**Bench vacuum manifold for two stacked 96-well filter plates**

**Who and why**
- Small molecular biology labs that purify DNA by hand, without a robot.
- The first filter removes debris and the second binds DNA. Today users pipette 96 samples from one plate to the other.

**What it must do**
- Pass each sample straight from its first filter to its second, without mixing neighbours.
- Accept at least 1.0 ml per well.
- Afterwards, collect 0.1 ml per well in a standard plate.
- Leave no more than 2 ml of waste standing inside.
- Need no tools, no loose plugs and no hand force above 40 N.

**Limits**
- Working stack: 170 x 170 mm on the bench with the hose fitting in place, 110 mm high for comfortable pipetting, 1.5 kg.
- Working vacuum 51 to 68 kPa below ambient. The reusable parts must survive 101 kPa from an unregulated pump.
- Room temperature. Salt buffers, 70% ethanol and dilute bleach. Never autoclaved.

**Must fit**
- ANSI/SLAS plates: 127.76 x 85.48 mm, 8 x 12 wells at 9.00 mm pitch, first well 14.38 and 11.24 mm from the edges.
- Collection plate: 14.35 mm high, with round-bottomed wells 6.9 mm wide and 11.3 mm deep.
- The lab's single pump hose, 6.4 mm bore. The pump has its own trap, regulator and vent valve.

**Volume and cost**
- 500 manifolds a year. Filter plates are used once and sell in far larger numbers.
- Reusable hardware: €120 or less to make.
- Filter plate: €2 or less without its filters.

**About us**
- Small labware maker. We can pay for one expensive tool, and one person assembles at a bench.

The designer's answer:

**What 68 kPa does for me**

The vacuum is the largest load, so I start there. A plate covers 127.76 x 85.48 = 10,900 mm². At 68 kPa that gives 740 N, at 51 kPa about 555 N, and at 101 kPa about 1,100 N. Toggle clamps could hold the stack, but 12 mm of clamp at each end of a 150 mm body makes 174 mm, over the bench limit, and on the long sides they would take room from the fingers and the hose. The air already clamps harder than a user would, so I leave clamps out. A hand only has to start the seal.

That rules out solid rubber cord. At roughly 1 N per mm, a skirt over 400 mm round would need some 400 N before it sealed. I choose closed-cell EPDM foam, 3 mm thick in a 2 mm groove. It is squeezed by a third when the hard faces meet, at about 70 kPa. The 1.5 mm skirt presses on some 620 mm², so full squeeze takes about 43 N and first contact less.

**Two filters, then a collection plate**

One deep box could hold everything, with the collection plate at the bottom. But a seat for a filter plate must be narrower than the plate, and a collection plate of the same footprint can't pass through it. So the body splits. A base catches waste and carries the lower, binding plate. A collar closes over that plate and carries the upper, clearing plate. For collecting, the collar moves to a shallow bed holding the collection plate, and the binding plate goes on top.

Both filter plates are one moulding with different discs. Two designs would need two expensive tools, and I have one.

The plates sit 34 mm apart: an 8 mm nest in the base plus a 26 mm collar. The rims of the upper wells' feet then clear the lower mouths by 0.5 mm, and only the nozzles and their roots enter, 9 mm deep. With all play taken one way, a nozzle is about 1.1 mm off centre, against 2.5 mm of room.

The binding plate's seal must not depend on its own small weight. The collar's pocket is 10.7 mm deep and the plate stands 10.5 mm out of the base, so the ceiling holds it within 0.2 mm of its stop. Its foam is squeezed by at least 0.8 mm.

**Keeping waste away from the nozzles**

If the hose blocks, one full load of 96 ml should stay below the nozzles. The base takes about 99 ml there. Room for two loads would add 12 mm and make the stack 112 mm high, over the limit.

The floor falls 2 degrees to a gutter at the back. The port's axis is 11 mm up, which puts the bottom of the 3.2 mm hose bore at 9.4 mm, beside a gutter at 9.5 mm. It can't go much lower, because the pressed latch comes within 0.8 mm of the bench.

The hose serves base and collar in turn. A plain barb on each would need a plug for the idle one, so I buy two self-closing sockets with R 1/4 taper threads and one hose insert. The collar's port opens into both its pocket and its window.

**Bodies without moulds**

Base, collar and bed are rigid PVC. Acetal mills well but bleach attacks it. Aluminium also dislikes bleach, and 630 cm³ of base and collar would weigh 1.7 kg. In PVC they weigh 0.9 kg.

At 500 a year, three body moulds would eat the tooling money, so I mill from plate. That asks for round inside corners. The 110 x 72 mm opening has R6.5 corners, which suit a 12 mm cutter and also centre the block of wells. In the base, nest, seat and pin holes are cut in one set-up, so they agree with each other.

The collar is guided by four 4 mm pins of 316 stainless, standing 18 mm proud. An upstanding rim would do the same, but needs 73 mm stock instead of 55. The pins are turned from bar, knurled at the pressed end and pushed into blind holes. The collar's holes are 5.4 mm wide so that it can tilt without jamming. Two diagonal ones narrow to 4.3 mm and locate it at the end. The bed is only 13 mm thick, so its pins are 8 mm shorter.

The bed's floor is 7 mm thick. As a simply supported plate at 101 kPa it sees 0.49 x 0.101 x 86.3² / 7² = 7.5 MPa, low for PVC, which yields near 50.

**A plate that stands on foam and on feet**

The plate is injection-moulded polypropylene, which bears the buffers and ethanol and suits the large numbers. Skirt and deck are 1.5 mm thick, with 0.5 degrees of draft on the skirt. Below the skirt the wells slim to 7.9 mm, leaving at least 1.1 mm of mould steel between them. Porous discs, 6.4 mm across, are bought and pressed on to a shoulder, 0.2 mm tight.

The skirt's edge rests on foam, so something hard must stop it. Ribs inside the skirt reach down to the seat, and a 6 mm cross bar on each end spreads the load. Together they bear on 135 mm²: 740 / 135 = 5.5 MPa. Without the bars it would be 12 MPa.

The gaskets are jointless frames, die-cut from self-adhesive sheet, because a joint could leak.

**Putting it together**

Wash the bodies and press the pins down to the floors of their holes. Tape the sockets and screw them in, latch upward. Stick the gaskets into their grooves without stretching them, and seat the discs. Then stack binding plate, collar and clearing plate, snap in the insert, and leak-test on base and bed.

**Check against the brief**

- Well to well without mixing: to be tested for splashes. The nozzles enter by 9 mm.
- 1.0 ml per well: met by volume, 1.35 ml above and 1.28 ml below. The lower well takes only 0.87 ml before the liquid touches the nozzle above. That stays open: unless a test with 1.0 ml shows that it drains fast enough, the nozzles must be 2.5 mm shorter.
- Collecting 0.1 ml: met. The nozzles stand 6.3 mm inside the wells, with 0.14 ml of room below them.
- Standing waste under 2 ml: to be tested. The port's hole keeps about 0.4 ml (32 mm² x 11.5 mm, plus the thread), and the level gutter keeps a film. If that is over 1.2 mm deep on 110 x 12 mm, the total passes 2 ml and the gutter must fall towards the port.
- No tools or plugs: met, a thumb works the latch and the sockets shut themselves.
- 40 N by hand: to be tested. I estimate 30 N to start the collar's seal and 14 N to snap in the hose, 8 from the latch and 6 from the O-ring.
- Size: met, 150 x 147 x 100 mm of 170 x 170 x 110 with the insert in, and up to 2 mm higher while the foam is relaxed.
- Mass: met, about 1.1 kg of 1.5: bodies 0.9, plates 0.16, the rest small parts.
- Working vacuum: the feet's 5.5 MPa is low against polypropylene's yield of some 30, but sealing and the plate's stiffness are to be tested. Its sag must first be worked out: the lower plate's 0.2 mm of lift leaves only 0.3 mm under the upper wells.
- 101 kPa: the bed's floor is sound by the sum above; all three bodies are to be proof-tested.
- Chemicals: to be tested. PVC, polypropylene and EPDM suit them at room temperature. The 316 pins and springs need a rinse after bleach, and the dry latch spring, which is 301, should be kept out of it. I must ask the supplier for a 316 one.
- Plate standard: met for footprint and well positions. The plate has no flange and two cut corners.
- Hose: met, the barb suits 6.4 mm bore.
- Cost: not costed. Before release I need milling and couplings priced against €120, resin, moulding and tool share against €2, and one person's time to press 96 discs into each plate. Milled bodies without moulds, bought couplings and clampless joints serve the hardware figure; one tool for both plates serves the plate figure.

Two weak spots remain. The cut corners show which way a plate faces, but nothing stops a reversed one, which would swap samples: base and collar still need a stop in a cut corner, and one pin must move, with its holes, so that the collar can't be turned round either. And the manifold has no vent of its own, so the user must vent at the pump before lifting anything.

design.py (build123d, millimetres) builds the pieces and their assembly, and ends with product, the parts list, where each made piece names the folder of its shop programs. Its other words: bodies: what moves as one, the first standing still; joins: how the copies of a body hold; joints: a tree, each at 0 in the pose drawn; holds_by: the pair that keeps a setting, or hand, or load; stops: copies that meet at the end of a range; followers: pushed along until they touch; springs: their two ends; order: each copy with the way it comes from, and how far; show: about six seconds of the product at work; comes_out: pulls right out; beside: lies by the product; prop: only held or worked on; carries: the load of its use; yearly: how many are made in a year; spec: the ratings, loads, sizes and flows of such a product; aside: pushed off its place meanwhile.

FILE: design.py
"""96-well vacuum manifold: base, binding plate, collar and clearing plate, stacked and drawn down by the vacuum.

 To collect, the collar goes on the bed, over the collection plate,
with the binding plate on top and the hose in the collar's port."""
import math
from functools import cache

from build123d import *


# Base, collar and bed share their outline. Outlines are (length, width, corner radius).
OUTLINE = (150, 105, 1)
OPENING = (110, 72, 6.5)  # its corners centre the block of wells
NEST = (128.5, 86.3, 2)  # ANSI/SLAS microplate nest
SEAT_INNER = (122, 80, 10)  # the plate gasket and its groove reach from here to the nest's outline
EDGE = 0.5
BACK = OUTLINE[1] / 2

# Self-adhesive gaskets of closed-cell EPDM sponge, ASTM D1056 2A2, drawn at their free size.
# They are squeezed by a third, to about 70 kPa, when the hard faces meet
GASKET_T, GASKET_SUNK = 3, 2

# Filter plate: ANSI/SLAS 1 footprint, ANSI/SLAS 4 well positions; z = 0 is its sealing rim
PLATE_L, PLATE_W, PLATE_R, CUT_CORNER = 127.76, 85.48, 2, 8
SKIRT_H, PLATE_WALL, DRAFT, DECK_R, ROOT_R = 18.5, 1.5, 0.5, 0.8, 0.4
PITCH, COLUMNS, ROWS = 9, 12, 8
RIB_T, RIB_PITCH, RIBS_LONG, RIBS_SHORT, RIB_RELIEF = 0.9, 2 * PITCH, 5, 3, 6
FOOT_L, FOOT_SPAN = 6, (116, 77)  # a cross bar on each rib spreads the vacuum's load on the seat
WELL_TOP, WELL_END, SHOULDER_Z, NOZZLE_END = SKIRT_H + 0.5, -14.5, -13.7, -24
# Half sections of a well, (radius, z), from its raised mouth down.
# Below the skirt it is slimmer, to leave mould steel between the wells
WELL_FOOT, NOZZLE_ROOT = (3.8, WELL_END), (1.65, WELL_END - 1)
WELL_SKIN = [(4.7, WELL_TOP), (4.8, SKIRT_H), (4.9, SKIRT_H - PLATE_WALL), (4.75, 2), (3.95, 0), WELL_FOOT, NOZZLE_ROOT, (1.45, NOZZLE_END)]
DISC_D, DISC_T = 6.4, 1.5  # porous discs, pressed down the tapered bore on to the shoulder
DISC_SEAT = [(3.1, SHOULDER_Z + 0.3), (3, SHOULDER_Z), (2.3, SHOULDER_Z)]
WELL_BORE = [(4.15, WELL_TOP), (4, 2.4), (3.25, 0.4), *DISC_SEAT, (0.9, SHOULDER_Z - 1.2), (0.7, NOZZLE_END)]

# Base
BASE_H = 55
NEST_DEPTH = 8  # sinks the binding plate, so that only the nozzles of the plate above enter its wells
# The cavity takes 99 ml below the nozzles, and its floor falls to a gutter along the back wall
FLOOR_Z, FLOOR_FALL, FLOOR_R, GUTTER_Y, GUTTER_BLEND = 9.5, 2, 3, 24, 100
BASE_PORT_Z = 11  # the bottom of the insert's bore is level with the gutter
SEAT_Z = BASE_H - NEST_DEPTH

# Collar
COLLAR_H, GRIP_W, GRIP_DEPTH = 26, 14, 2.5
# As the collar is drawn down, the pocket's ceiling presses the binding plate to within 0.2 of its stop
POCKET, POCKET_DEPTH = (130, 88, 5), SKIRT_H - NEST_DEPTH + 0.2
MOUTH_ROOM, MOUTH_ROOM_DEPTH = (113, 75, 8), POCKET_DEPTH + 1  # keeps the ceiling off the wells' mouths
RIM_OUTER, RIM_INNER = (146.5, 98.5, 3.5), (133, 91, 7.5)  # groove of the collar gasket
RIM_GASKET_W = 3  # it lies against the groove's inner wall and passes inside the pins
COLLAR_PORT_Z = COLLAR_H / 2
RUN_OUT_D, RUN_OUT_X = 32, 23  # the back groove runs out on each side of the port, to leave its thread a full wall

# Bed: an airtight tray. Its nest puts the nozzles 6 into the collection wells and 5 above their floors
BED_H, BED_NEST_DEPTH, BED_AT = 13, 6, (130, 120)
BED_SEAT_Z = BED_H - BED_NEST_DEPTH

# Bought collection plate: ANSI/SLAS 1 to 4, U-bottom wells
FLANGE, FLANGE_H, COLLECTION_BODY, COLLECTION_H = (PLATE_L, PLATE_W, 3.2), 2.41, (123.5, 81.3, 1.6), 14.35
U_WELL_D, U_WELL_DEPTH = 6.9, 11.3

# Ports in the middle of the back walls, taper pipe thread ISO 7-1 Rc 1/4
PORT_D, PORT_PITCH, PORT_DRILL, PORT_TAPPED, PORT_DRILLED = 13.16, 1.337, 11.3, 11, 19.5
PORT_ENGAGED = 8  # hand-tight and a turn and a half; the taper is drawn parallel and its sealing tape is left out

# Guide pins
PIN_SPAN = (139.5, 91.5)
PIN_D, PIN_L, PIN_PROUD = 4, 36, 18
BED_PIN_L = 28
PIN_LEAD, PIN_LEAD_DROP, PIN_KNURL = 1, 0.3, 8  # the pressed end has a lead-in and a knurl, which is drawn plain
PIN_SEAT_D, PIN_PILOT_D, PIN_UNREAMED = 3.98, 3.8, 0.5  # each pin stands on the flat floor of a blind hole
# The collar's blind holes are wide, so that it can tilt without jamming; two opposite ones narrow at the end and locate it
PIN_FREE_D, PIN_GUIDE_D, PIN_GUIDE_FROM, PIN_HOLE_DEPTH, DRILL_POINT = 5.4, 4.3, 13, 19, 118

# The retainer behind its poppet spring is drawn as one with the body
PLAY = 0.1
SOCKET_AF, SOCKET_IN, HEX_FROM, HEX_TO, SOCKET_OUT = 16, -9, 1, 6, 19
SOCKET_Y = BACK - PORT_ENGAGED - SOCKET_IN
SPRING_SEAT, VALVE_SEAT, THROAT_END = -7, 3, 5
CHAMBER_D, THROAT_D, SOCKET_BORE, OUTLET = 7.6, 4.2, 8, (7.4, 3)
POPPET_D, POPPET_BACK, POPPET_FACE, POPPET_TIP, POPPET_FIN, POPPET_LIFT = 6, 0.7, 2.2, 8, 0.8, 2.5
POPPET_RING, POPPET_SPRING = (4, 1), (5.8, 0.5)  # bore and cord; outside and wire, 12 free, 4 N when shut
LATCH_Y, LATCH_T, LATCH_W, LATCH_HOLE, LATCH_TRAVEL, LATCH_TAB, LATCH_FOOT = 15.1, 1, 11.2, 8.6, 1.2, 8, 2.5
LATCH_TOP = SOCKET_AF / 2 + LATCH_TRAVEL
LATCH_SPRING, LATCH_SPRING_Y, LATCH_SPRING_Z = (3, 0.4), 11, 5  # outside and wire, 5.5 free, 4 N at rest

# Bought insert, with a barb for hose of 6.4 bore
INSERT_NOSE, INSERT_D, INSERT_BORE = POPPET_TIP - POPPET_LIFT, 7.9, 3.2
INSERT_RING, RING_Y, RING_GROOVE_W, RING_GROOVE_D, LATCH_GROOVE_D = (5.5, 1.5), 9, 2, 5.6, 6
FLANGE_D, FLANGE_END, BARB_D, BARB_CREST, BARB_Y, BARB_END = 12.7, 27, 6.2, 7.6, 35, 41

PLATE_TRAVEL, COLLAR_TRAVEL, INSERT_TRAVEL = 35, 70, 16
BINDING_LIFT, COLLAR_LIFT, CLEARING_LIFT = 33, 67, 22
STACK_H = BASE_H + COLLAR_H


def grown(outline, by):
    length, width, radius = outline
    return length + 2 * by, width + 2 * by, radius + by


def frame(outer, inner):
    with BuildSketch() as sketch:
        RectangleRounded(*outer)
        RectangleRounded(*inner, mode=Mode.SUBTRACT)
    return sketch.sketch


def pin_places():
    return GridLocations(*PIN_SPAN, 2, 2)


def pin_pairs():
    """The diagonal pair of pins that locates the collar, and the free pair."""
    places = pin_places().locations
    return places[::3], places[1:3]


def floor_z(y):
    return FLOOR_Z + max(GUTTER_Y - y, 0) * math.tan(math.radians(FLOOR_FALL))


def well_places():
    return GridLocations(PITCH, PITCH, COLUMNS, ROWS)


def facing_back(y, z=0):
    return Plane((0, y, z), x_dir=(1, 0, 0), z_dir=(0, 1, 0))


def turned(half_section, axis=Axis.Z, blends=()):
    """The solid between a row of (radius, position) points and the axis; blends are (point, radius)."""
    with BuildPart() as solid:
        with BuildSketch(Plane.XZ if axis == Axis.Z else Plane.XY) as section:
            with BuildLine():
                Polyline((0, half_section[0][1]), *half_section, (0, half_section[-1][1]), close=True)
            make_face()
            for point, radius in blends:
                fillet(section.vertices().sort_by_distance(point)[0], radius)
        revolve(axis=axis)
    return solid.part


def nest_block(height, nest_depth, pin_length):
    """What base and bed have alike: outline, nest and pin holes."""
    top, sunk = Plane.XY.offset(height), pin_length - PIN_PROUD
    with BuildPart() as block:
        with BuildSketch():
            RectangleRounded(*OUTLINE)
        extrude(amount=height)
        with BuildSketch(top):
            RectangleRounded(*NEST)
        extrude(amount=-nest_depth, mode=Mode.SUBTRACT)
        levels = block.edges().group_by(Axis.Z)
        chamfer(levels[0] + levels[-1], EDGE)
        with Locations(top), pin_places():
            CounterSinkHole(PIN_SEAT_D / 2, PIN_SEAT_D / 2 + EDGE, sunk - PIN_UNREAMED, 90)
            Hole(PIN_PILOT_D / 2, sunk)
    return block.part


def waste_cavity():
    with BuildPart() as cavity:
        with BuildSketch(Plane.YZ) as side:
            with BuildLine():
                Polyline((BACK, BASE_H), *[(y, floor_z(y)) for y in (BACK, GUTTER_Y, -BACK)], (-BACK, BASE_H), close=True)
            make_face()
            fillet(side.vertices().sort_by_distance((GUTTER_Y, FLOOR_Z))[0], GUTTER_BLEND)
        extrude(amount=OUTLINE[0] / 2, both=True)
        with BuildSketch():
            RectangleRounded(*OPENING)
        extrude(amount=BASE_H, mode=Mode.INTERSECT)
        walls = cavity.faces().filter_by_position(Axis.Z, floor_z(-BACK), BASE_H)
        fillet(walls.edges().filter_by_position(Axis.Z, 0, floor_z(-BACK)), FLOOR_R)
    return cavity.part


def make_base():
    blank, cavity = nest_block(BASE_H, NEST_DEPTH, PIN_L), waste_cavity()
    with BuildPart() as base:
        add(blank)
        add(cavity, mode=Mode.SUBTRACT)
        seat = base.faces().filter_by(Plane.XY).filter_by_position(Axis.Z, SEAT_Z - EDGE, SEAT_Z + EDGE)[0]
        chamfer(seat.inner_wires()[0].edges(), EDGE)
        extrude(Pos(0, 0, SEAT_Z) * frame(NEST, SEAT_INNER), amount=-GASKET_SUNK, mode=Mode.SUBTRACT)
        with Locations(facing_back(BACK, BASE_PORT_Z)):
            Hole(PORT_D / 2, PORT_TAPPED)
            Hole(PORT_DRILL / 2, PORT_DRILLED)
    return base.part


def make_bed():
    return nest_block(BED_H, BED_NEST_DEPTH, BED_PIN_L)


def make_collar():
    upward = Rot(180, 0, 0)
    with BuildPart() as collar:
        extrude(frame(OUTLINE, OPENING), amount=COLLAR_H)
        for outline, depth in ((POCKET, POCKET_DEPTH), (MOUTH_ROOM, MOUTH_ROOM_DEPTH)):
            with BuildSketch():
                RectangleRounded(*outline)
            extrude(amount=depth, mode=Mode.SUBTRACT)
        levels = collar.edges().group_by(Axis.Z)
        chamfer(levels[0] + levels[-1], EDGE)
        extrude(frame(RIM_OUTER, RIM_INNER), amount=GASKET_SUNK, mode=Mode.SUBTRACT)
        extrude(Pos(0, 0, COLLAR_H) * frame(NEST, SEAT_INNER), amount=-GASKET_SUNK, mode=Mode.SUBTRACT)
        # Finger grooves
        with BuildSketch(Plane.XY.offset(COLLAR_H / 2)):
            with Locations((0, -BACK)):
                Rectangle(OUTLINE[0], 2 * GRIP_DEPTH)
            with Locations((0, BACK - GRIP_DEPTH + RUN_OUT_D / 2)), GridLocations(OUTLINE[0] + 2 * RUN_OUT_X, 0, 2, 1):
                SlotCenterToCenter(OUTLINE[0], RUN_OUT_D)
        extrude(amount=GRIP_W / 2, both=True, mode=Mode.SUBTRACT)
        # Pin holes
        locating, free = pin_pairs()
        with Locations(*free), Locations(upward):
            Hole(PIN_FREE_D / 2, PIN_HOLE_DEPTH)
        with Locations(*locating), Locations(upward):
            Hole(PIN_FREE_D / 2, PIN_GUIDE_FROM)
        with Locations(*locating), Locations(Pos(0, 0, PIN_GUIDE_FROM) * upward):
            CounterSinkHole(PIN_GUIDE_D / 2, PIN_FREE_D / 2, PIN_HOLE_DEPTH - PIN_GUIDE_FROM, DRILL_POINT)
        with Locations(facing_back(BACK, COLLAR_PORT_Z)):
            Hole(PORT_D / 2, PORT_TAPPED)
            Hole(PORT_DRILL / 2, PORT_DRILLED)
    return collar.part


def make_guide_pin(length=PIN_L):
    r = PIN_D / 2
    with BuildPart() as pin:
        with BuildSketch(Plane.XZ):
            with BuildLine():
                Polyline((0, length), (0, 0), (r - PIN_LEAD_DROP, 0), (r, PIN_LEAD), (r, length - r))
                RadiusArc((r, length - r), (0, length), -r)
            make_face()
        revolve(axis=Axis.Z)
    return pin.part


def make_bed_pin():
    return make_guide_pin(BED_PIN_L)


def make_plate_gasket():
    with BuildPart() as gasket:
        extrude(frame(NEST, SEAT_INNER), amount=GASKET_T)
    return gasket.part


def make_collar_gasket():
    with BuildPart() as gasket:
        extrude(frame(grown(RIM_INNER, RIM_GASKET_W), RIM_INNER), amount=GASKET_T)
    return gasket.part


def plate_block(inset=0):
    """The drafted outside of skirt and deck or, inset by the wall, the room under them."""
    with BuildPart() as block:
        with BuildSketch() as outline:
            Rectangle(PLATE_L, PLATE_W)
            chamfer(outline.vertices().group_by(Axis.X)[-1], CUT_CORNER)
            fillet(outline.vertices(), PLATE_R)
            if inset:
                offset(amount=-inset)
        extrude(amount=SKIRT_H - inset, taper=DRAFT)
        fillet(block.edges().group_by(Axis.Z)[-1], ROOT_R if inset else DECK_R)
    return block.part


@cache
def plate_before_bores():
    with BuildPart() as room:
        add(plate_block(PLATE_WALL))
        # Ribs tie the wells to the skirt; their feet land beside the gasket and limit its squeeze
        with BuildSketch():
            with GridLocations(RIB_PITCH, 0, RIBS_LONG, 1):
                Rectangle(RIB_T, PLATE_W)
            with GridLocations(0, RIB_PITCH, 1, RIBS_SHORT):
                Rectangle(PLATE_L, RIB_T)
            with GridLocations(RIB_PITCH, FOOT_SPAN[1], RIBS_LONG, 2):
                Rectangle(FOOT_L, RIB_T)
            with GridLocations(FOOT_SPAN[0], RIB_PITCH, 2, RIBS_SHORT):
                Rectangle(RIB_T, FOOT_L)
            Rectangle((COLUMNS - 1) * PITCH, (ROWS - 1) * PITCH, mode=Mode.SUBTRACT)
        extrude(amount=SKIRT_H, taper=-DRAFT, mode=Mode.SUBTRACT)
        with BuildSketch():
            Rectangle(*OPENING[:2])
        extrude(amount=RIB_RELIEF, taper=45)
    well = turned(WELL_SKIN, blends=[(WELL_FOOT, DECK_R), (NOZZLE_ROOT, ROOT_R)])
    with BuildPart() as plate:
        add(plate_block())
        add(room.part, mode=Mode.SUBTRACT)
        with well_places():
            add(well)
    return plate.part


def make_filter_plate():
    blank, bore = plate_before_bores(), turned(WELL_BORE)
    with BuildPart() as plate:
        add(blank)
        with well_places():
            add(bore, mode=Mode.SUBTRACT)
    return plate.part


def make_collection_plate():
    # Its hollow underside is drawn solid
    with BuildPart() as well:
        Cylinder(U_WELL_D / 2, 2 * U_WELL_DEPTH - U_WELL_D)
        with Locations((0, 0, U_WELL_D / 2 - U_WELL_DEPTH)):
            Sphere(U_WELL_D / 2)
    with BuildPart() as plate:
        for outline, height in ((FLANGE, FLANGE_H), (COLLECTION_BODY, COLLECTION_H)):
            with BuildSketch():
                RectangleRounded(*outline)
            extrude(amount=height)
        with Locations((0, 0, COLLECTION_H)), well_places():
            add(well.part, mode=Mode.SUBTRACT)
    return plate.part


def make_disc():
    with BuildPart() as disc:
        with BuildSketch():
            Circle(DISC_D / 2)
        extrude(amount=DISC_T)
    return disc.part


def make_port_socket():
    with BuildPart() as socket:
        with BuildSketch(facing_back(SOCKET_IN)):
            Circle(PORT_D / 2)
            SlotOverall(*OUTLET, rotation=90, mode=Mode.SUBTRACT)
        extrude(amount=HEX_FROM - SOCKET_IN)
        with BuildSketch(facing_back(HEX_FROM)):
            RegularPolygon(SOCKET_AF / 2, 6, major_radius=False)
        extrude(amount=HEX_TO - HEX_FROM)
        with BuildSketch(facing_back(HEX_TO)):
            Circle(SOCKET_AF / 2)
        extrude(amount=SOCKET_OUT - HEX_TO)
        add(turned([(CHAMBER_D / 2, SPRING_SEAT), (CHAMBER_D / 2, VALVE_SEAT), (THROAT_D / 2, VALVE_SEAT), (THROAT_D / 2, THROAT_END),
                    (SOCKET_BORE / 2, THROAT_END), (SOCKET_BORE / 2, SOCKET_OUT - EDGE), (SOCKET_BORE / 2 + EDGE, SOCKET_OUT)], Axis.Y),
            mode=Mode.SUBTRACT)
        with Locations((0, LATCH_Y + LATCH_T / 2, 0)):
            Box(LATCH_W + 2 * PLAY, LATCH_T + 2 * PLAY, SOCKET_AF, mode=Mode.SUBTRACT)
        with Locations((0, LATCH_SPRING_Y, SOCKET_AF / 2)):
            Hole(LATCH_SPRING[0] / 2 + PLAY, SOCKET_AF / 2 - LATCH_SPRING_Z)
    return socket.part


def make_socket_latch():
    back, foot = LATCH_Y + LATCH_T, -SOCKET_AF / 2
    with BuildPart() as latch:
        with BuildSketch(Plane.YZ):
            with BuildLine():
                Polyline((back, LATCH_TOP + LATCH_T), (back - LATCH_TAB, LATCH_TOP + LATCH_T), (back - LATCH_TAB, LATCH_TOP),
                         (LATCH_Y, LATCH_TOP), (LATCH_Y, foot), (back - LATCH_FOOT, foot), (back - LATCH_FOOT, foot - LATCH_T),
                         (back, foot - LATCH_T), close=True)
            make_face()
        extrude(amount=LATCH_W / 2, both=True)
        with Locations(facing_back(back, LATCH_TRAVEL)):
            Hole(LATCH_HOLE / 2, LATCH_T)
    return latch.part


def make_socket_poppet():
    neck = POPPET_RING[0]
    with BuildPart() as poppet:
        add(turned([(POPPET_D / 2, POPPET_BACK), (POPPET_D / 2, POPPET_FACE), (neck / 2, POPPET_FACE), (neck / 2, VALVE_SEAT)], Axis.Y))
        with BuildSketch(facing_back(VALVE_SEAT)):
            Rectangle(POPPET_FIN, neck)
        extrude(amount=POPPET_TIP - VALVE_SEAT)
    return poppet.part


def make_spring(outside, wire, fitted):
    with BuildPart() as spring:
        with BuildSketch():
            Circle(outside / 2)
            Circle(outside / 2 - wire, mode=Mode.SUBTRACT)
        extrude(amount=fitted)
    return spring.part


def make_o_ring(bore, cord):
    with BuildPart() as ring:
        Torus((bore + cord) / 2, cord / 2)
    return ring.part


def make_hose_insert():
    r, ring, latch = INSERT_D / 2, RING_GROOVE_D / 2, LATCH_GROOVE_D / 2
    ring_from, ring_to = RING_Y - RING_GROOVE_W / 2, RING_Y + RING_GROOVE_W / 2
    latch_from, latch_to = LATCH_Y - PLAY, LATCH_Y + LATCH_T + PLAY
    with BuildPart() as insert:
        add(turned([(latch - PLAY, INSERT_NOSE), (r, ring_from - EDGE), (r, ring_from), (ring, ring_from), (ring, ring_to), (r, ring_to),
                    (r, latch_from), (latch, latch_from), (latch, latch_to), (r, latch_to), (r, SOCKET_OUT),
                    (FLANGE_D / 2, SOCKET_OUT), (FLANGE_D / 2, FLANGE_END), (BARB_D / 2, FLANGE_END),
                    (BARB_D / 2, BARB_Y), (BARB_CREST / 2, BARB_Y), (BARB_D / 2 - EDGE, BARB_END)], Axis.Y))
        with Locations(facing_back(BARB_END)):
            Hole(INSERT_BORE / 2)
    return insert.part


if __name__ == "__main__":
    pin, plate, plate_gasket, disc = make_guide_pin(), make_filter_plate(), make_plate_gasket(), make_disc()
    socket, latch, poppet, poppet_ring = make_port_socket(), make_socket_latch(), make_socket_poppet(), make_o_ring(*POPPET_RING)
    latch_spring = make_spring(*LATCH_SPRING, LATCH_TOP - LATCH_SPRING_Z)
    shut_length, ring_y = POPPET_BACK - SPRING_SEAT, POPPET_FACE + POPPET_RING[1] / 2
    base_port, collar_port, outward = Pos(0, SOCKET_Y, BASE_PORT_Z), Pos(0, SOCKET_Y, BASE_H + COLLAR_PORT_Z), Rot(-90, 0, 0)
    ports, pins, wells = (base_port, collar_port), pin_places().locations, well_places().locations
    bed, bed_pin = Pos(*BED_AT), make_bed_pin()
    assembly = Compound(children=[
        Location() * make_base(),  # Base-1
        *[Pos(0, 0, BASE_H + PIN_PROUD - PIN_L) * place * pin for place in pins],  # Guide pin
        Pos(0, 0, SEAT_Z - GASKET_SUNK) * plate_gasket,  # Plate gasket-1
        Pos(0, 0, SEAT_Z) * plate,  # Filter plate-1
        *[Pos(0, 0, SEAT_Z + SHOULDER_Z) * place * disc for place in wells],  # Silica membrane
        Pos(0, 0, BASE_H) * make_collar(),  # Collar-1
        Pos(0, 0, BASE_H + GASKET_SUNK - GASKET_T) * make_collar_gasket(),  # Collar gasket-1
        Pos(0, 0, STACK_H - GASKET_SUNK) * plate_gasket,  # Plate gasket-2
        Pos(0, 0, STACK_H) * plate,  # Filter plate-2
        *[Pos(0, 0, STACK_H + SHOULDER_Z) * place * disc for place in wells],  # Filter disc
        *[port * socket for port in ports],  # Port socket
        *[port * latch for port in ports],  # Socket latch
        *[port * Pos(0, LATCH_SPRING_Y, LATCH_SPRING_Z) * latch_spring for port in ports],  # Latch spring
        base_port * Pos(0, -POPPET_LIFT, 0) * poppet,  # Socket poppet-1
        base_port * Pos(0, ring_y - POPPET_LIFT, 0) * outward * poppet_ring,  # Poppet O-ring-1
        base_port * Pos(0, SPRING_SEAT, 0) * outward * make_spring(*POPPET_SPRING, shut_length - POPPET_LIFT),  # Base poppet spring-1
        collar_port * poppet,  # Socket poppet-2
        collar_port * Pos(0, ring_y, 0) * outward * poppet_ring,  # Poppet O-ring-2
        collar_port * Pos(0, SPRING_SEAT, 0) * outward * make_spring(*POPPET_SPRING, shut_length),  # Collar poppet spring-1
        base_port * make_hose_insert(),  # Hose insert-1
        base_port * Pos(0, RING_Y, 0) * outward * make_o_ring(*INSERT_RING),  # Insert O-ring-1
        bed * make_bed(),  # Bed-1
        *[bed * Pos(0, 0, BED_H + PIN_PROUD - BED_PIN_L) * place * bed_pin for place in pins],  # Bed pin
        bed * Pos(0, 0, BED_SEAT_Z) * make_collection_plate(),  # Collection plate-1
    ])

UP, DOWN, OUT = [0, 0, 1], [0, 0, -1], [0, 1, 0]
PROUD = GASKET_T - GASKET_SUNK
SOCKET = "quick coupling socket with thumb latch (spring 4 to 8 N) and shut-off valve (spring 4 to 6 N), R1/4 taper thread, polypropylene"
INSERT = "quick coupling insert with O-ring, barb for 6.4 mm hose, polypropylene"
SOCKET_PARTS = ["Port socket", "Socket latch", "Latch spring", "Socket poppet", "Poppet O-ring"]
BASE_SOCKET = [f"{part}-1" for part in SOCKET_PARTS] + ["Base poppet spring-1"]
COLLAR_SOCKET = [f"{part}-2" for part in SOCKET_PARTS] + ["Collar poppet spring-1"]
PINS = [f"Guide pin-{n + 1}" for n in range(4)]
BED_PINS = [f"Bed pin-{n + 1}" for n in range(4)]
MEMBRANES = [f"Silica membrane-{n + 1}" for n in range(COLUMNS * ROWS)]
DISCS = [f"Filter disc-{n + 1}" for n in range(COLUMNS * ROWS)]
SPRING = {"bought": SOCKET, "material": "stainless steel 316", "finish": "stainless steel", "grams": 0.1}


def at_port(y, z=0, port="base"):
    return [0, SOCKET_Y + y, z + (BASE_PORT_Z if port == "base" else BASE_H + COLLAR_PORT_Z)]


def lifting(name, on, z, travel, over=(0, 0), **more):
    return {"name": name, "type": "slide", "on": on, "moves": name, "at": [*over, z], "axis": UP, "range": [0, travel], "loose": True, **more}


def act(name, joint, grip, at, by, curve, hold="Base-1"):
    return {"act": name, "joint": joint, "from": curve[0][0], "to": curve[-1][0], "grip": grip, "at": at, "hold": hold,
            "by": by, "curve": curve, "source": "worked"}


BINDING_GRIP = ("binding plate", "Filter plate-1", [PLAY - PLATE_L / 2, 0, (BASE_H + SEAT_Z + SKIRT_H) / 2])
COLLAR_GRIP = ("collar", "Collar-1", [30, GRIP_DEPTH - BACK, BASE_H + COLLAR_H / 2])
CLEARING_GRIP = ("clearing plate", "Filter plate-2", [PLAY - PLATE_L / 2, 0, STACK_H + SKIRT_H / 2])
COLLECTION_GRIP = ("collection plate", "Collection plate-1",
                   [BED_AT[0], BED_AT[1] - COLLECTION_BODY[1] / 2, (BED_H + BED_SEAT_Z + COLLECTION_H) / 2])
INSERT_GRIP = ("insert", "Hose insert-1", at_port(FLANGE_END - 3, FLANGE_D / 2))
INSERT_RESISTS = [["Insert O-ring-1", "Port socket-1"], "Base poppet spring-1"]
LATCH_CATCH = ["Socket latch-1", "Hose insert-1"]
PLATE_N, COLLAR_N, COLLECTION_N = 0.8, 2.1, 0.45  # weights
PRESS_N, PLATE_PRESSED, COLLAR_PRESSED = 30, 0.5, 0.7  # a hand starts each seal; the vacuum does the rest

product = {
    "name": "96-well vacuum manifold",
    "yearly": 500,  # manifolds; the plates are used once and moulded in far larger numbers
    "pieces": {
        # Rigid PVC bears bleach and salt buffers, and takes the gaskets' adhesive
        "Base": {"folder": "base", "material": "PVC", "finish": "black plastic"},
        "Collar": {"folder": "collar", "material": "PVC", "finish": "black plastic"},
        "Bed": {"folder": "bed", "material": "PVC", "finish": "black plastic"},
        "Guide pin": {"folder": "guide_pin", "material": "stainless steel 316", "finish": "stainless steel"},
        "Bed pin": {"folder": "bed_pin", "material": "stainless steel 316", "finish": "stainless steel"},
        # Both gaskets are closed-cell EPDM sponge
        "Plate gasket": {"folder": "plate_gasket", "material": "foam", "finish": "black rubber"},
        "Collar gasket": {"folder": "collar_gasket", "material": "foam", "finish": "black rubber"},
        "Collection plate": {"bought": "96-well U-bottom microplate, ANSI/SLAS", "material": "PS medical", "finish": "clear", "grams": 45, "prop": True},
        "Filter plate": {"folder": "filter_plate", "material": "PP medical", "finish": "#d5d8f0 translucent plastic"},
        # The discs are porous but drawn solid, and the membrane is silica fibre on its polyethylene frit
        "Filter disc": {"bought": "porous polyethylene filter frit 6.4 x 1.5", "material": "HDPE", "finish": "white plastic", "grams": 0.025},
        "Silica membrane": {"bought": "silica filter membrane on a porous frit 6.4 x 1.5", "material": "HDPE", "finish": "white plastic", "grams": 0.025},
        "Port socket": {"bought": SOCKET, "material": "PP", "finish": "white plastic", "grams": 3.5,
                        "threads": [{"male": True, "d": PORT_D, "pitch": PORT_PITCH, "from": [0, HEX_FROM, 0], "to": [0, SOCKET_IN, 0]}]},
        "Socket latch": {"bought": SOCKET, "material": "stainless steel 316", "finish": "stainless steel", "grams": 2},
        "Socket poppet": {"bought": SOCKET, "material": "PP", "finish": "white plastic", "grams": 0.1},
        "Poppet O-ring": {"bought": SOCKET, "material": "rubber EPDM", "finish": "black rubber", "grams": 0.02},
        "Latch spring": {**SPRING, "material": "stainless spring steel 301"}, "Base poppet spring": SPRING, "Collar poppet spring": SPRING,
        "Hose insert": {"bought": INSERT, "material": "PP", "finish": "white plastic", "grams": 1.6},
        "Insert O-ring": {"bought": INSERT, "material": "rubber EPDM", "finish": "black rubber", "grams": 0.05},
    },
    "bodies": {
        "base": ["Base-1"],
        "binding plate": ["Filter plate-1", *MEMBRANES],
        "collar": ["Collar-1", "Collar gasket-1", "Plate gasket-2", *(part for part in COLLAR_SOCKET if part != "Socket latch-2")],
        "clearing plate": ["Filter plate-2", *DISCS],
        "latch": ["Socket latch-1"],
        "collar latch": ["Socket latch-2"],
        "poppet": ["Socket poppet-1", "Poppet O-ring-1"],
        "insert": ["Hose insert-1", "Insert O-ring-1"],
        "collection plate": ["Collection plate-1"],
    },
    "beside": ["Bed-1"],
    "joins": [
        *[[pin, "Base-1", "press"] for pin in PINS],
        *[[pin, "Bed-1", "press"] for pin in BED_PINS],
        ["Plate gasket-1", "Base-1", "glue"], ["Plate gasket-2", "Collar-1", "glue"], ["Collar gasket-1", "Collar-1", "glue"],
        *[[disc, "Filter plate-1", "press"] for disc in MEMBRANES],
        *[[disc, "Filter plate-2", "press"] for disc in DISCS],
    ],
    "joints": [
        lifting("collar", "base", BASE_H, COLLAR_TRAVEL),
        lifting("clearing plate", "collar", STACK_H, PLATE_TRAVEL),
        lifting("binding plate", "base", SEAT_Z, PLATE_TRAVEL, after={"collar": COLLAR_TRAVEL}),
        lifting("collection plate", "base", BED_SEAT_Z, PLATE_TRAVEL, over=BED_AT),
        {"name": "latch", "type": "slide", "on": "base", "moves": "latch", "at": at_port(LATCH_Y), "axis": DOWN, "range": [0, LATCH_TRAVEL]},
        {"name": "collar latch", "type": "slide", "on": "collar", "moves": "collar latch", "at": at_port(LATCH_Y, 0, "collar"), "axis": DOWN,
         "range": [0, LATCH_TRAVEL]},
        # Its groove has square walls: it comes out only while the thumb holds the latch down
        {"name": "insert", "type": "slide", "on": "base", "moves": "insert", "at": at_port(RING_Y), "axis": OUT, "range": [0, INSERT_TRAVEL],
         "comes_out": True, "holds_by": LATCH_CATCH},
        {"name": "poppet", "type": "slide", "on": "base", "moves": "poppet", "at": at_port(VALVE_SEAT), "axis": OUT, "range": [0, POPPET_LIFT]},
    ],
    "followers": [
        {"joint": "poppet", "between": ["Socket poppet-1", "Hose insert-1"], "toward": 1},
        # The insert's nose pushes the latch aside; it rides over O-ring and shank and springs into the groove
        {"joint": "latch", "between": [*LATCH_CATCH, "Insert O-ring-1"], "toward": -1},
    ],
    "springs": [
        {"copy": "Latch spring-1", "from": ["base", at_port(LATCH_SPRING_Y, LATCH_SPRING_Z)], "to": ["latch", at_port(LATCH_SPRING_Y, LATCH_TOP)]},
        {"copy": "Latch spring-2", "from": ["collar", at_port(LATCH_SPRING_Y, LATCH_SPRING_Z, "collar")],
         "to": ["collar latch", at_port(LATCH_SPRING_Y, LATCH_TOP, "collar")]},
        {"copy": "Base poppet spring-1", "from": ["base", at_port(SPRING_SEAT)], "to": ["poppet", at_port(POPPET_BACK - POPPET_LIFT)]},
    ],
    "stops": [
        {"joint": "binding plate", "at": 0, "between": ["Filter plate-1", "Base-1"]},
        {"joint": "collar", "at": 0, "between": ["Collar-1", "Base-1"]},
        {"joint": "clearing plate", "at": 0, "between": ["Filter plate-2", "Collar-1"]},
        {"joint": "collection plate", "at": 0, "between": ["Collection plate-1", "Bed-1"]},
        {"joint": "latch", "at": LATCH_TRAVEL, "between": ["Socket latch-1", "Port socket-1"]},
        {"joint": "collar latch", "at": LATCH_TRAVEL, "between": ["Socket latch-2", "Port socket-2"]},
        {"joint": "insert", "at": 0, "between": ["Hose insert-1", "Port socket-1"]},
    ],
    "order": [
        {"put": ["Base-1"]},
        {"put": PINS, "from": UP, "travel": 25},
        {"put": BASE_SOCKET, "from": OUT, "travel": 15},
        {"put": ["Plate gasket-1"], "from": UP, "travel": 30},
        {"group": "binding plate", "steps": [{"put": ["Filter plate-1"]}, {"put": MEMBRANES, "from": UP, "travel": 35}]},
        {"put": ["@binding plate"], "from": UP, "travel": 55},
        {"group": "collar", "steps": [{"put": ["Collar-1"]}, {"put": COLLAR_SOCKET, "from": OUT, "travel": 15},
                                      {"put": ["Collar gasket-1"], "from": DOWN, "travel": 10},
                                      {"put": ["Plate gasket-2"], "from": UP, "travel": 10}]},
        {"put": ["@collar"], "from": UP, "travel": 30},
        {"group": "clearing plate", "steps": [{"put": ["Filter plate-2"]}, {"put": DISCS, "from": UP, "travel": 35}]},
        {"put": ["@clearing plate"], "from": UP, "travel": 30},
        {"put": ["Hose insert-1", "Insert O-ring-1"], "from": OUT, "travel": INSERT_TRAVEL, "aside": {"Socket latch-1": [0, 0, -LATCH_TRAVEL]}},
        {"group": "bed", "steps": [{"put": ["Bed-1"]}, {"put": BED_PINS, "from": UP, "travel": 15}]},
        {"put": ["@bed"], "from": UP, "travel": 30},
        {"put": ["Collection plate-1"], "from": UP, "travel": 30},
    ],
    "carries": [{"on": ["Filter plate-2"], "newtons": 740}],  # no weight, but 68 kPa of vacuum over the footprint
    "spec": {
        "size": [OUTLINE[0] + BED_AT[0], OUTLINE[1] + BED_AT[1], STACK_H + WELL_TOP],  # with the bed behind the stack
        # The plates have the standard's footprint, but two cut corners and no flange
        "mates": [["Filter plate-2", "SBS plate"], ["Filter plate-2", "wells 96"], ["Filter plate-2", "pitch 9"],
                  ["Base-1", "SBS nest"], ["Bed-1", "SBS nest"]],
        "wetted": ["Filter plate-1", "Filter plate-2", "Filter disc-1", "Silica membrane-1", "Base-1", "Port socket-1", "Socket poppet-1",
                   "Poppet O-ring-1", "Base poppet spring-1", "Hose insert-1", "Insert O-ring-1"],
        "meets": ["water", "ethanol", "bleach"],  # the water carries buffer salts
        "range_c": [15, 30],
        "loads": [{"in": "Base-1", "bar": -1}, {"in": "Collar-1", "bar": -1}, {"in": "Bed-1", "bar": -1}],
        "flows": [{"of": "water", "bar": -0.68, "in": [0, 0, floor_z(0) + 4], "out": at_port(SOCKET_OUT - 1),
                   "open": {"insert": 0}, "shut": {"latch": LATCH_TRAVEL, "insert": INSERT_TRAVEL}},
                  {"of": "water", "bar": -0.68, "in": [PITCH / 2, PITCH / 2, STACK_H + SKIRT_H - 2], "out": at_port(BARB_END - 1)}],
        # The vacuum is set and let off at the pump's valve: with the insert in, the poppet is open and the chambers vent through the hose
        "acts": [
            act("snap the hose insert in", *INSERT_GRIP, [LATCH_CATCH, "Latch spring-1", *INSERT_RESISTS],
                [[INSERT_TRAVEL, 0], [10.5, 0], [9.5, 12], [8.6, 14], [8.5, 8], [2.5, 8], [2.4, 12], [PLAY, 14], [0, 12]]),
            act("plate in nest", *BINDING_GRIP, [], [[PLATE_TRAVEL, -PLATE_N], [PROUD, -PLATE_N]]),
            act("lower the collar over the pins and press it", *COLLAR_GRIP, [["Collar gasket-1", "Base-1"]],
                [[COLLAR_TRAVEL, -COLLAR_N], [PROUD, -COLLAR_N], [COLLAR_PRESSED, PRESS_N]]),
            act("lower the clearing plate", *CLEARING_GRIP, [], [[PLATE_TRAVEL, -PLATE_N], [PROUD, -PLATE_N]]),
            act("press the plate until the vacuum takes", "clearing plate", "Filter plate-2", [0, 0, STACK_H + SKIRT_H],
                [["Filter plate-2", "Plate gasket-2"]], [[PROUD, 0], [PLATE_PRESSED, PRESS_N]]),
            act("lift the clearing plate once the line is vented", *CLEARING_GRIP, [], [[PROUD, PLATE_N], [PLATE_TRAVEL, PLATE_N]]),
            act("lift the collar", *COLLAR_GRIP, [], [[PROUD, COLLAR_N], [COLLAR_TRAVEL, COLLAR_N]]),
            act("press the thumb latch", "latch", "Socket latch-1", at_port(LATCH_SPRING_Y, LATCH_TOP + LATCH_T),
                ["Latch spring-1"], [[0, 4], [LATCH_TRAVEL, 8]]),
            act("pull the hose insert out", *INSERT_GRIP, INSERT_RESISTS, [[0, 0], [2.4, 2], [2.5, 6], [9, 6], [10.5, 0], [INSERT_TRAVEL, 0]]),
            act("lift the binding plate", *BINDING_GRIP, [], [[PROUD, PLATE_N], [PLATE_TRAVEL, PLATE_N]]),
            act("lay the collection plate in the bed", *COLLECTION_GRIP, [], [[PLATE_TRAVEL, -COLLECTION_N], [0, -COLLECTION_N]], hold="Bed-1"),
            act("press the collar's thumb latch", "collar latch", "Socket latch-2", at_port(LATCH_SPRING_Y, LATCH_TOP + LATCH_T, "collar"),
                ["Latch spring-2"], [[0, 4], [LATCH_TRAVEL, 8]], hold="Collar-1"),
        ],
    },
    "show": [
        {"move": {"clearing plate": CLEARING_LIFT}, "seconds": 0.5},
        {"move": {"collar": COLLAR_LIFT}, "seconds": 0.7},
        {"move": {"binding plate": BINDING_LIFT}, "seconds": 0.6},
        {"move": {"latch": LATCH_TRAVEL}, "seconds": 0.4},
        {"move": {"insert": INSERT_TRAVEL}, "seconds": 0.7},
        {"move": {"latch": 0}, "seconds": 0.3},
        {"move": {"insert": 0}, "seconds": 0.7},
        {"move": {"binding plate": 0}, "seconds": 0.6},
        {"move": {"collar": 0}, "seconds": 0.9},
        {"move": {"clearing plate": 0}, "seconds": 0.7},
    ],
}
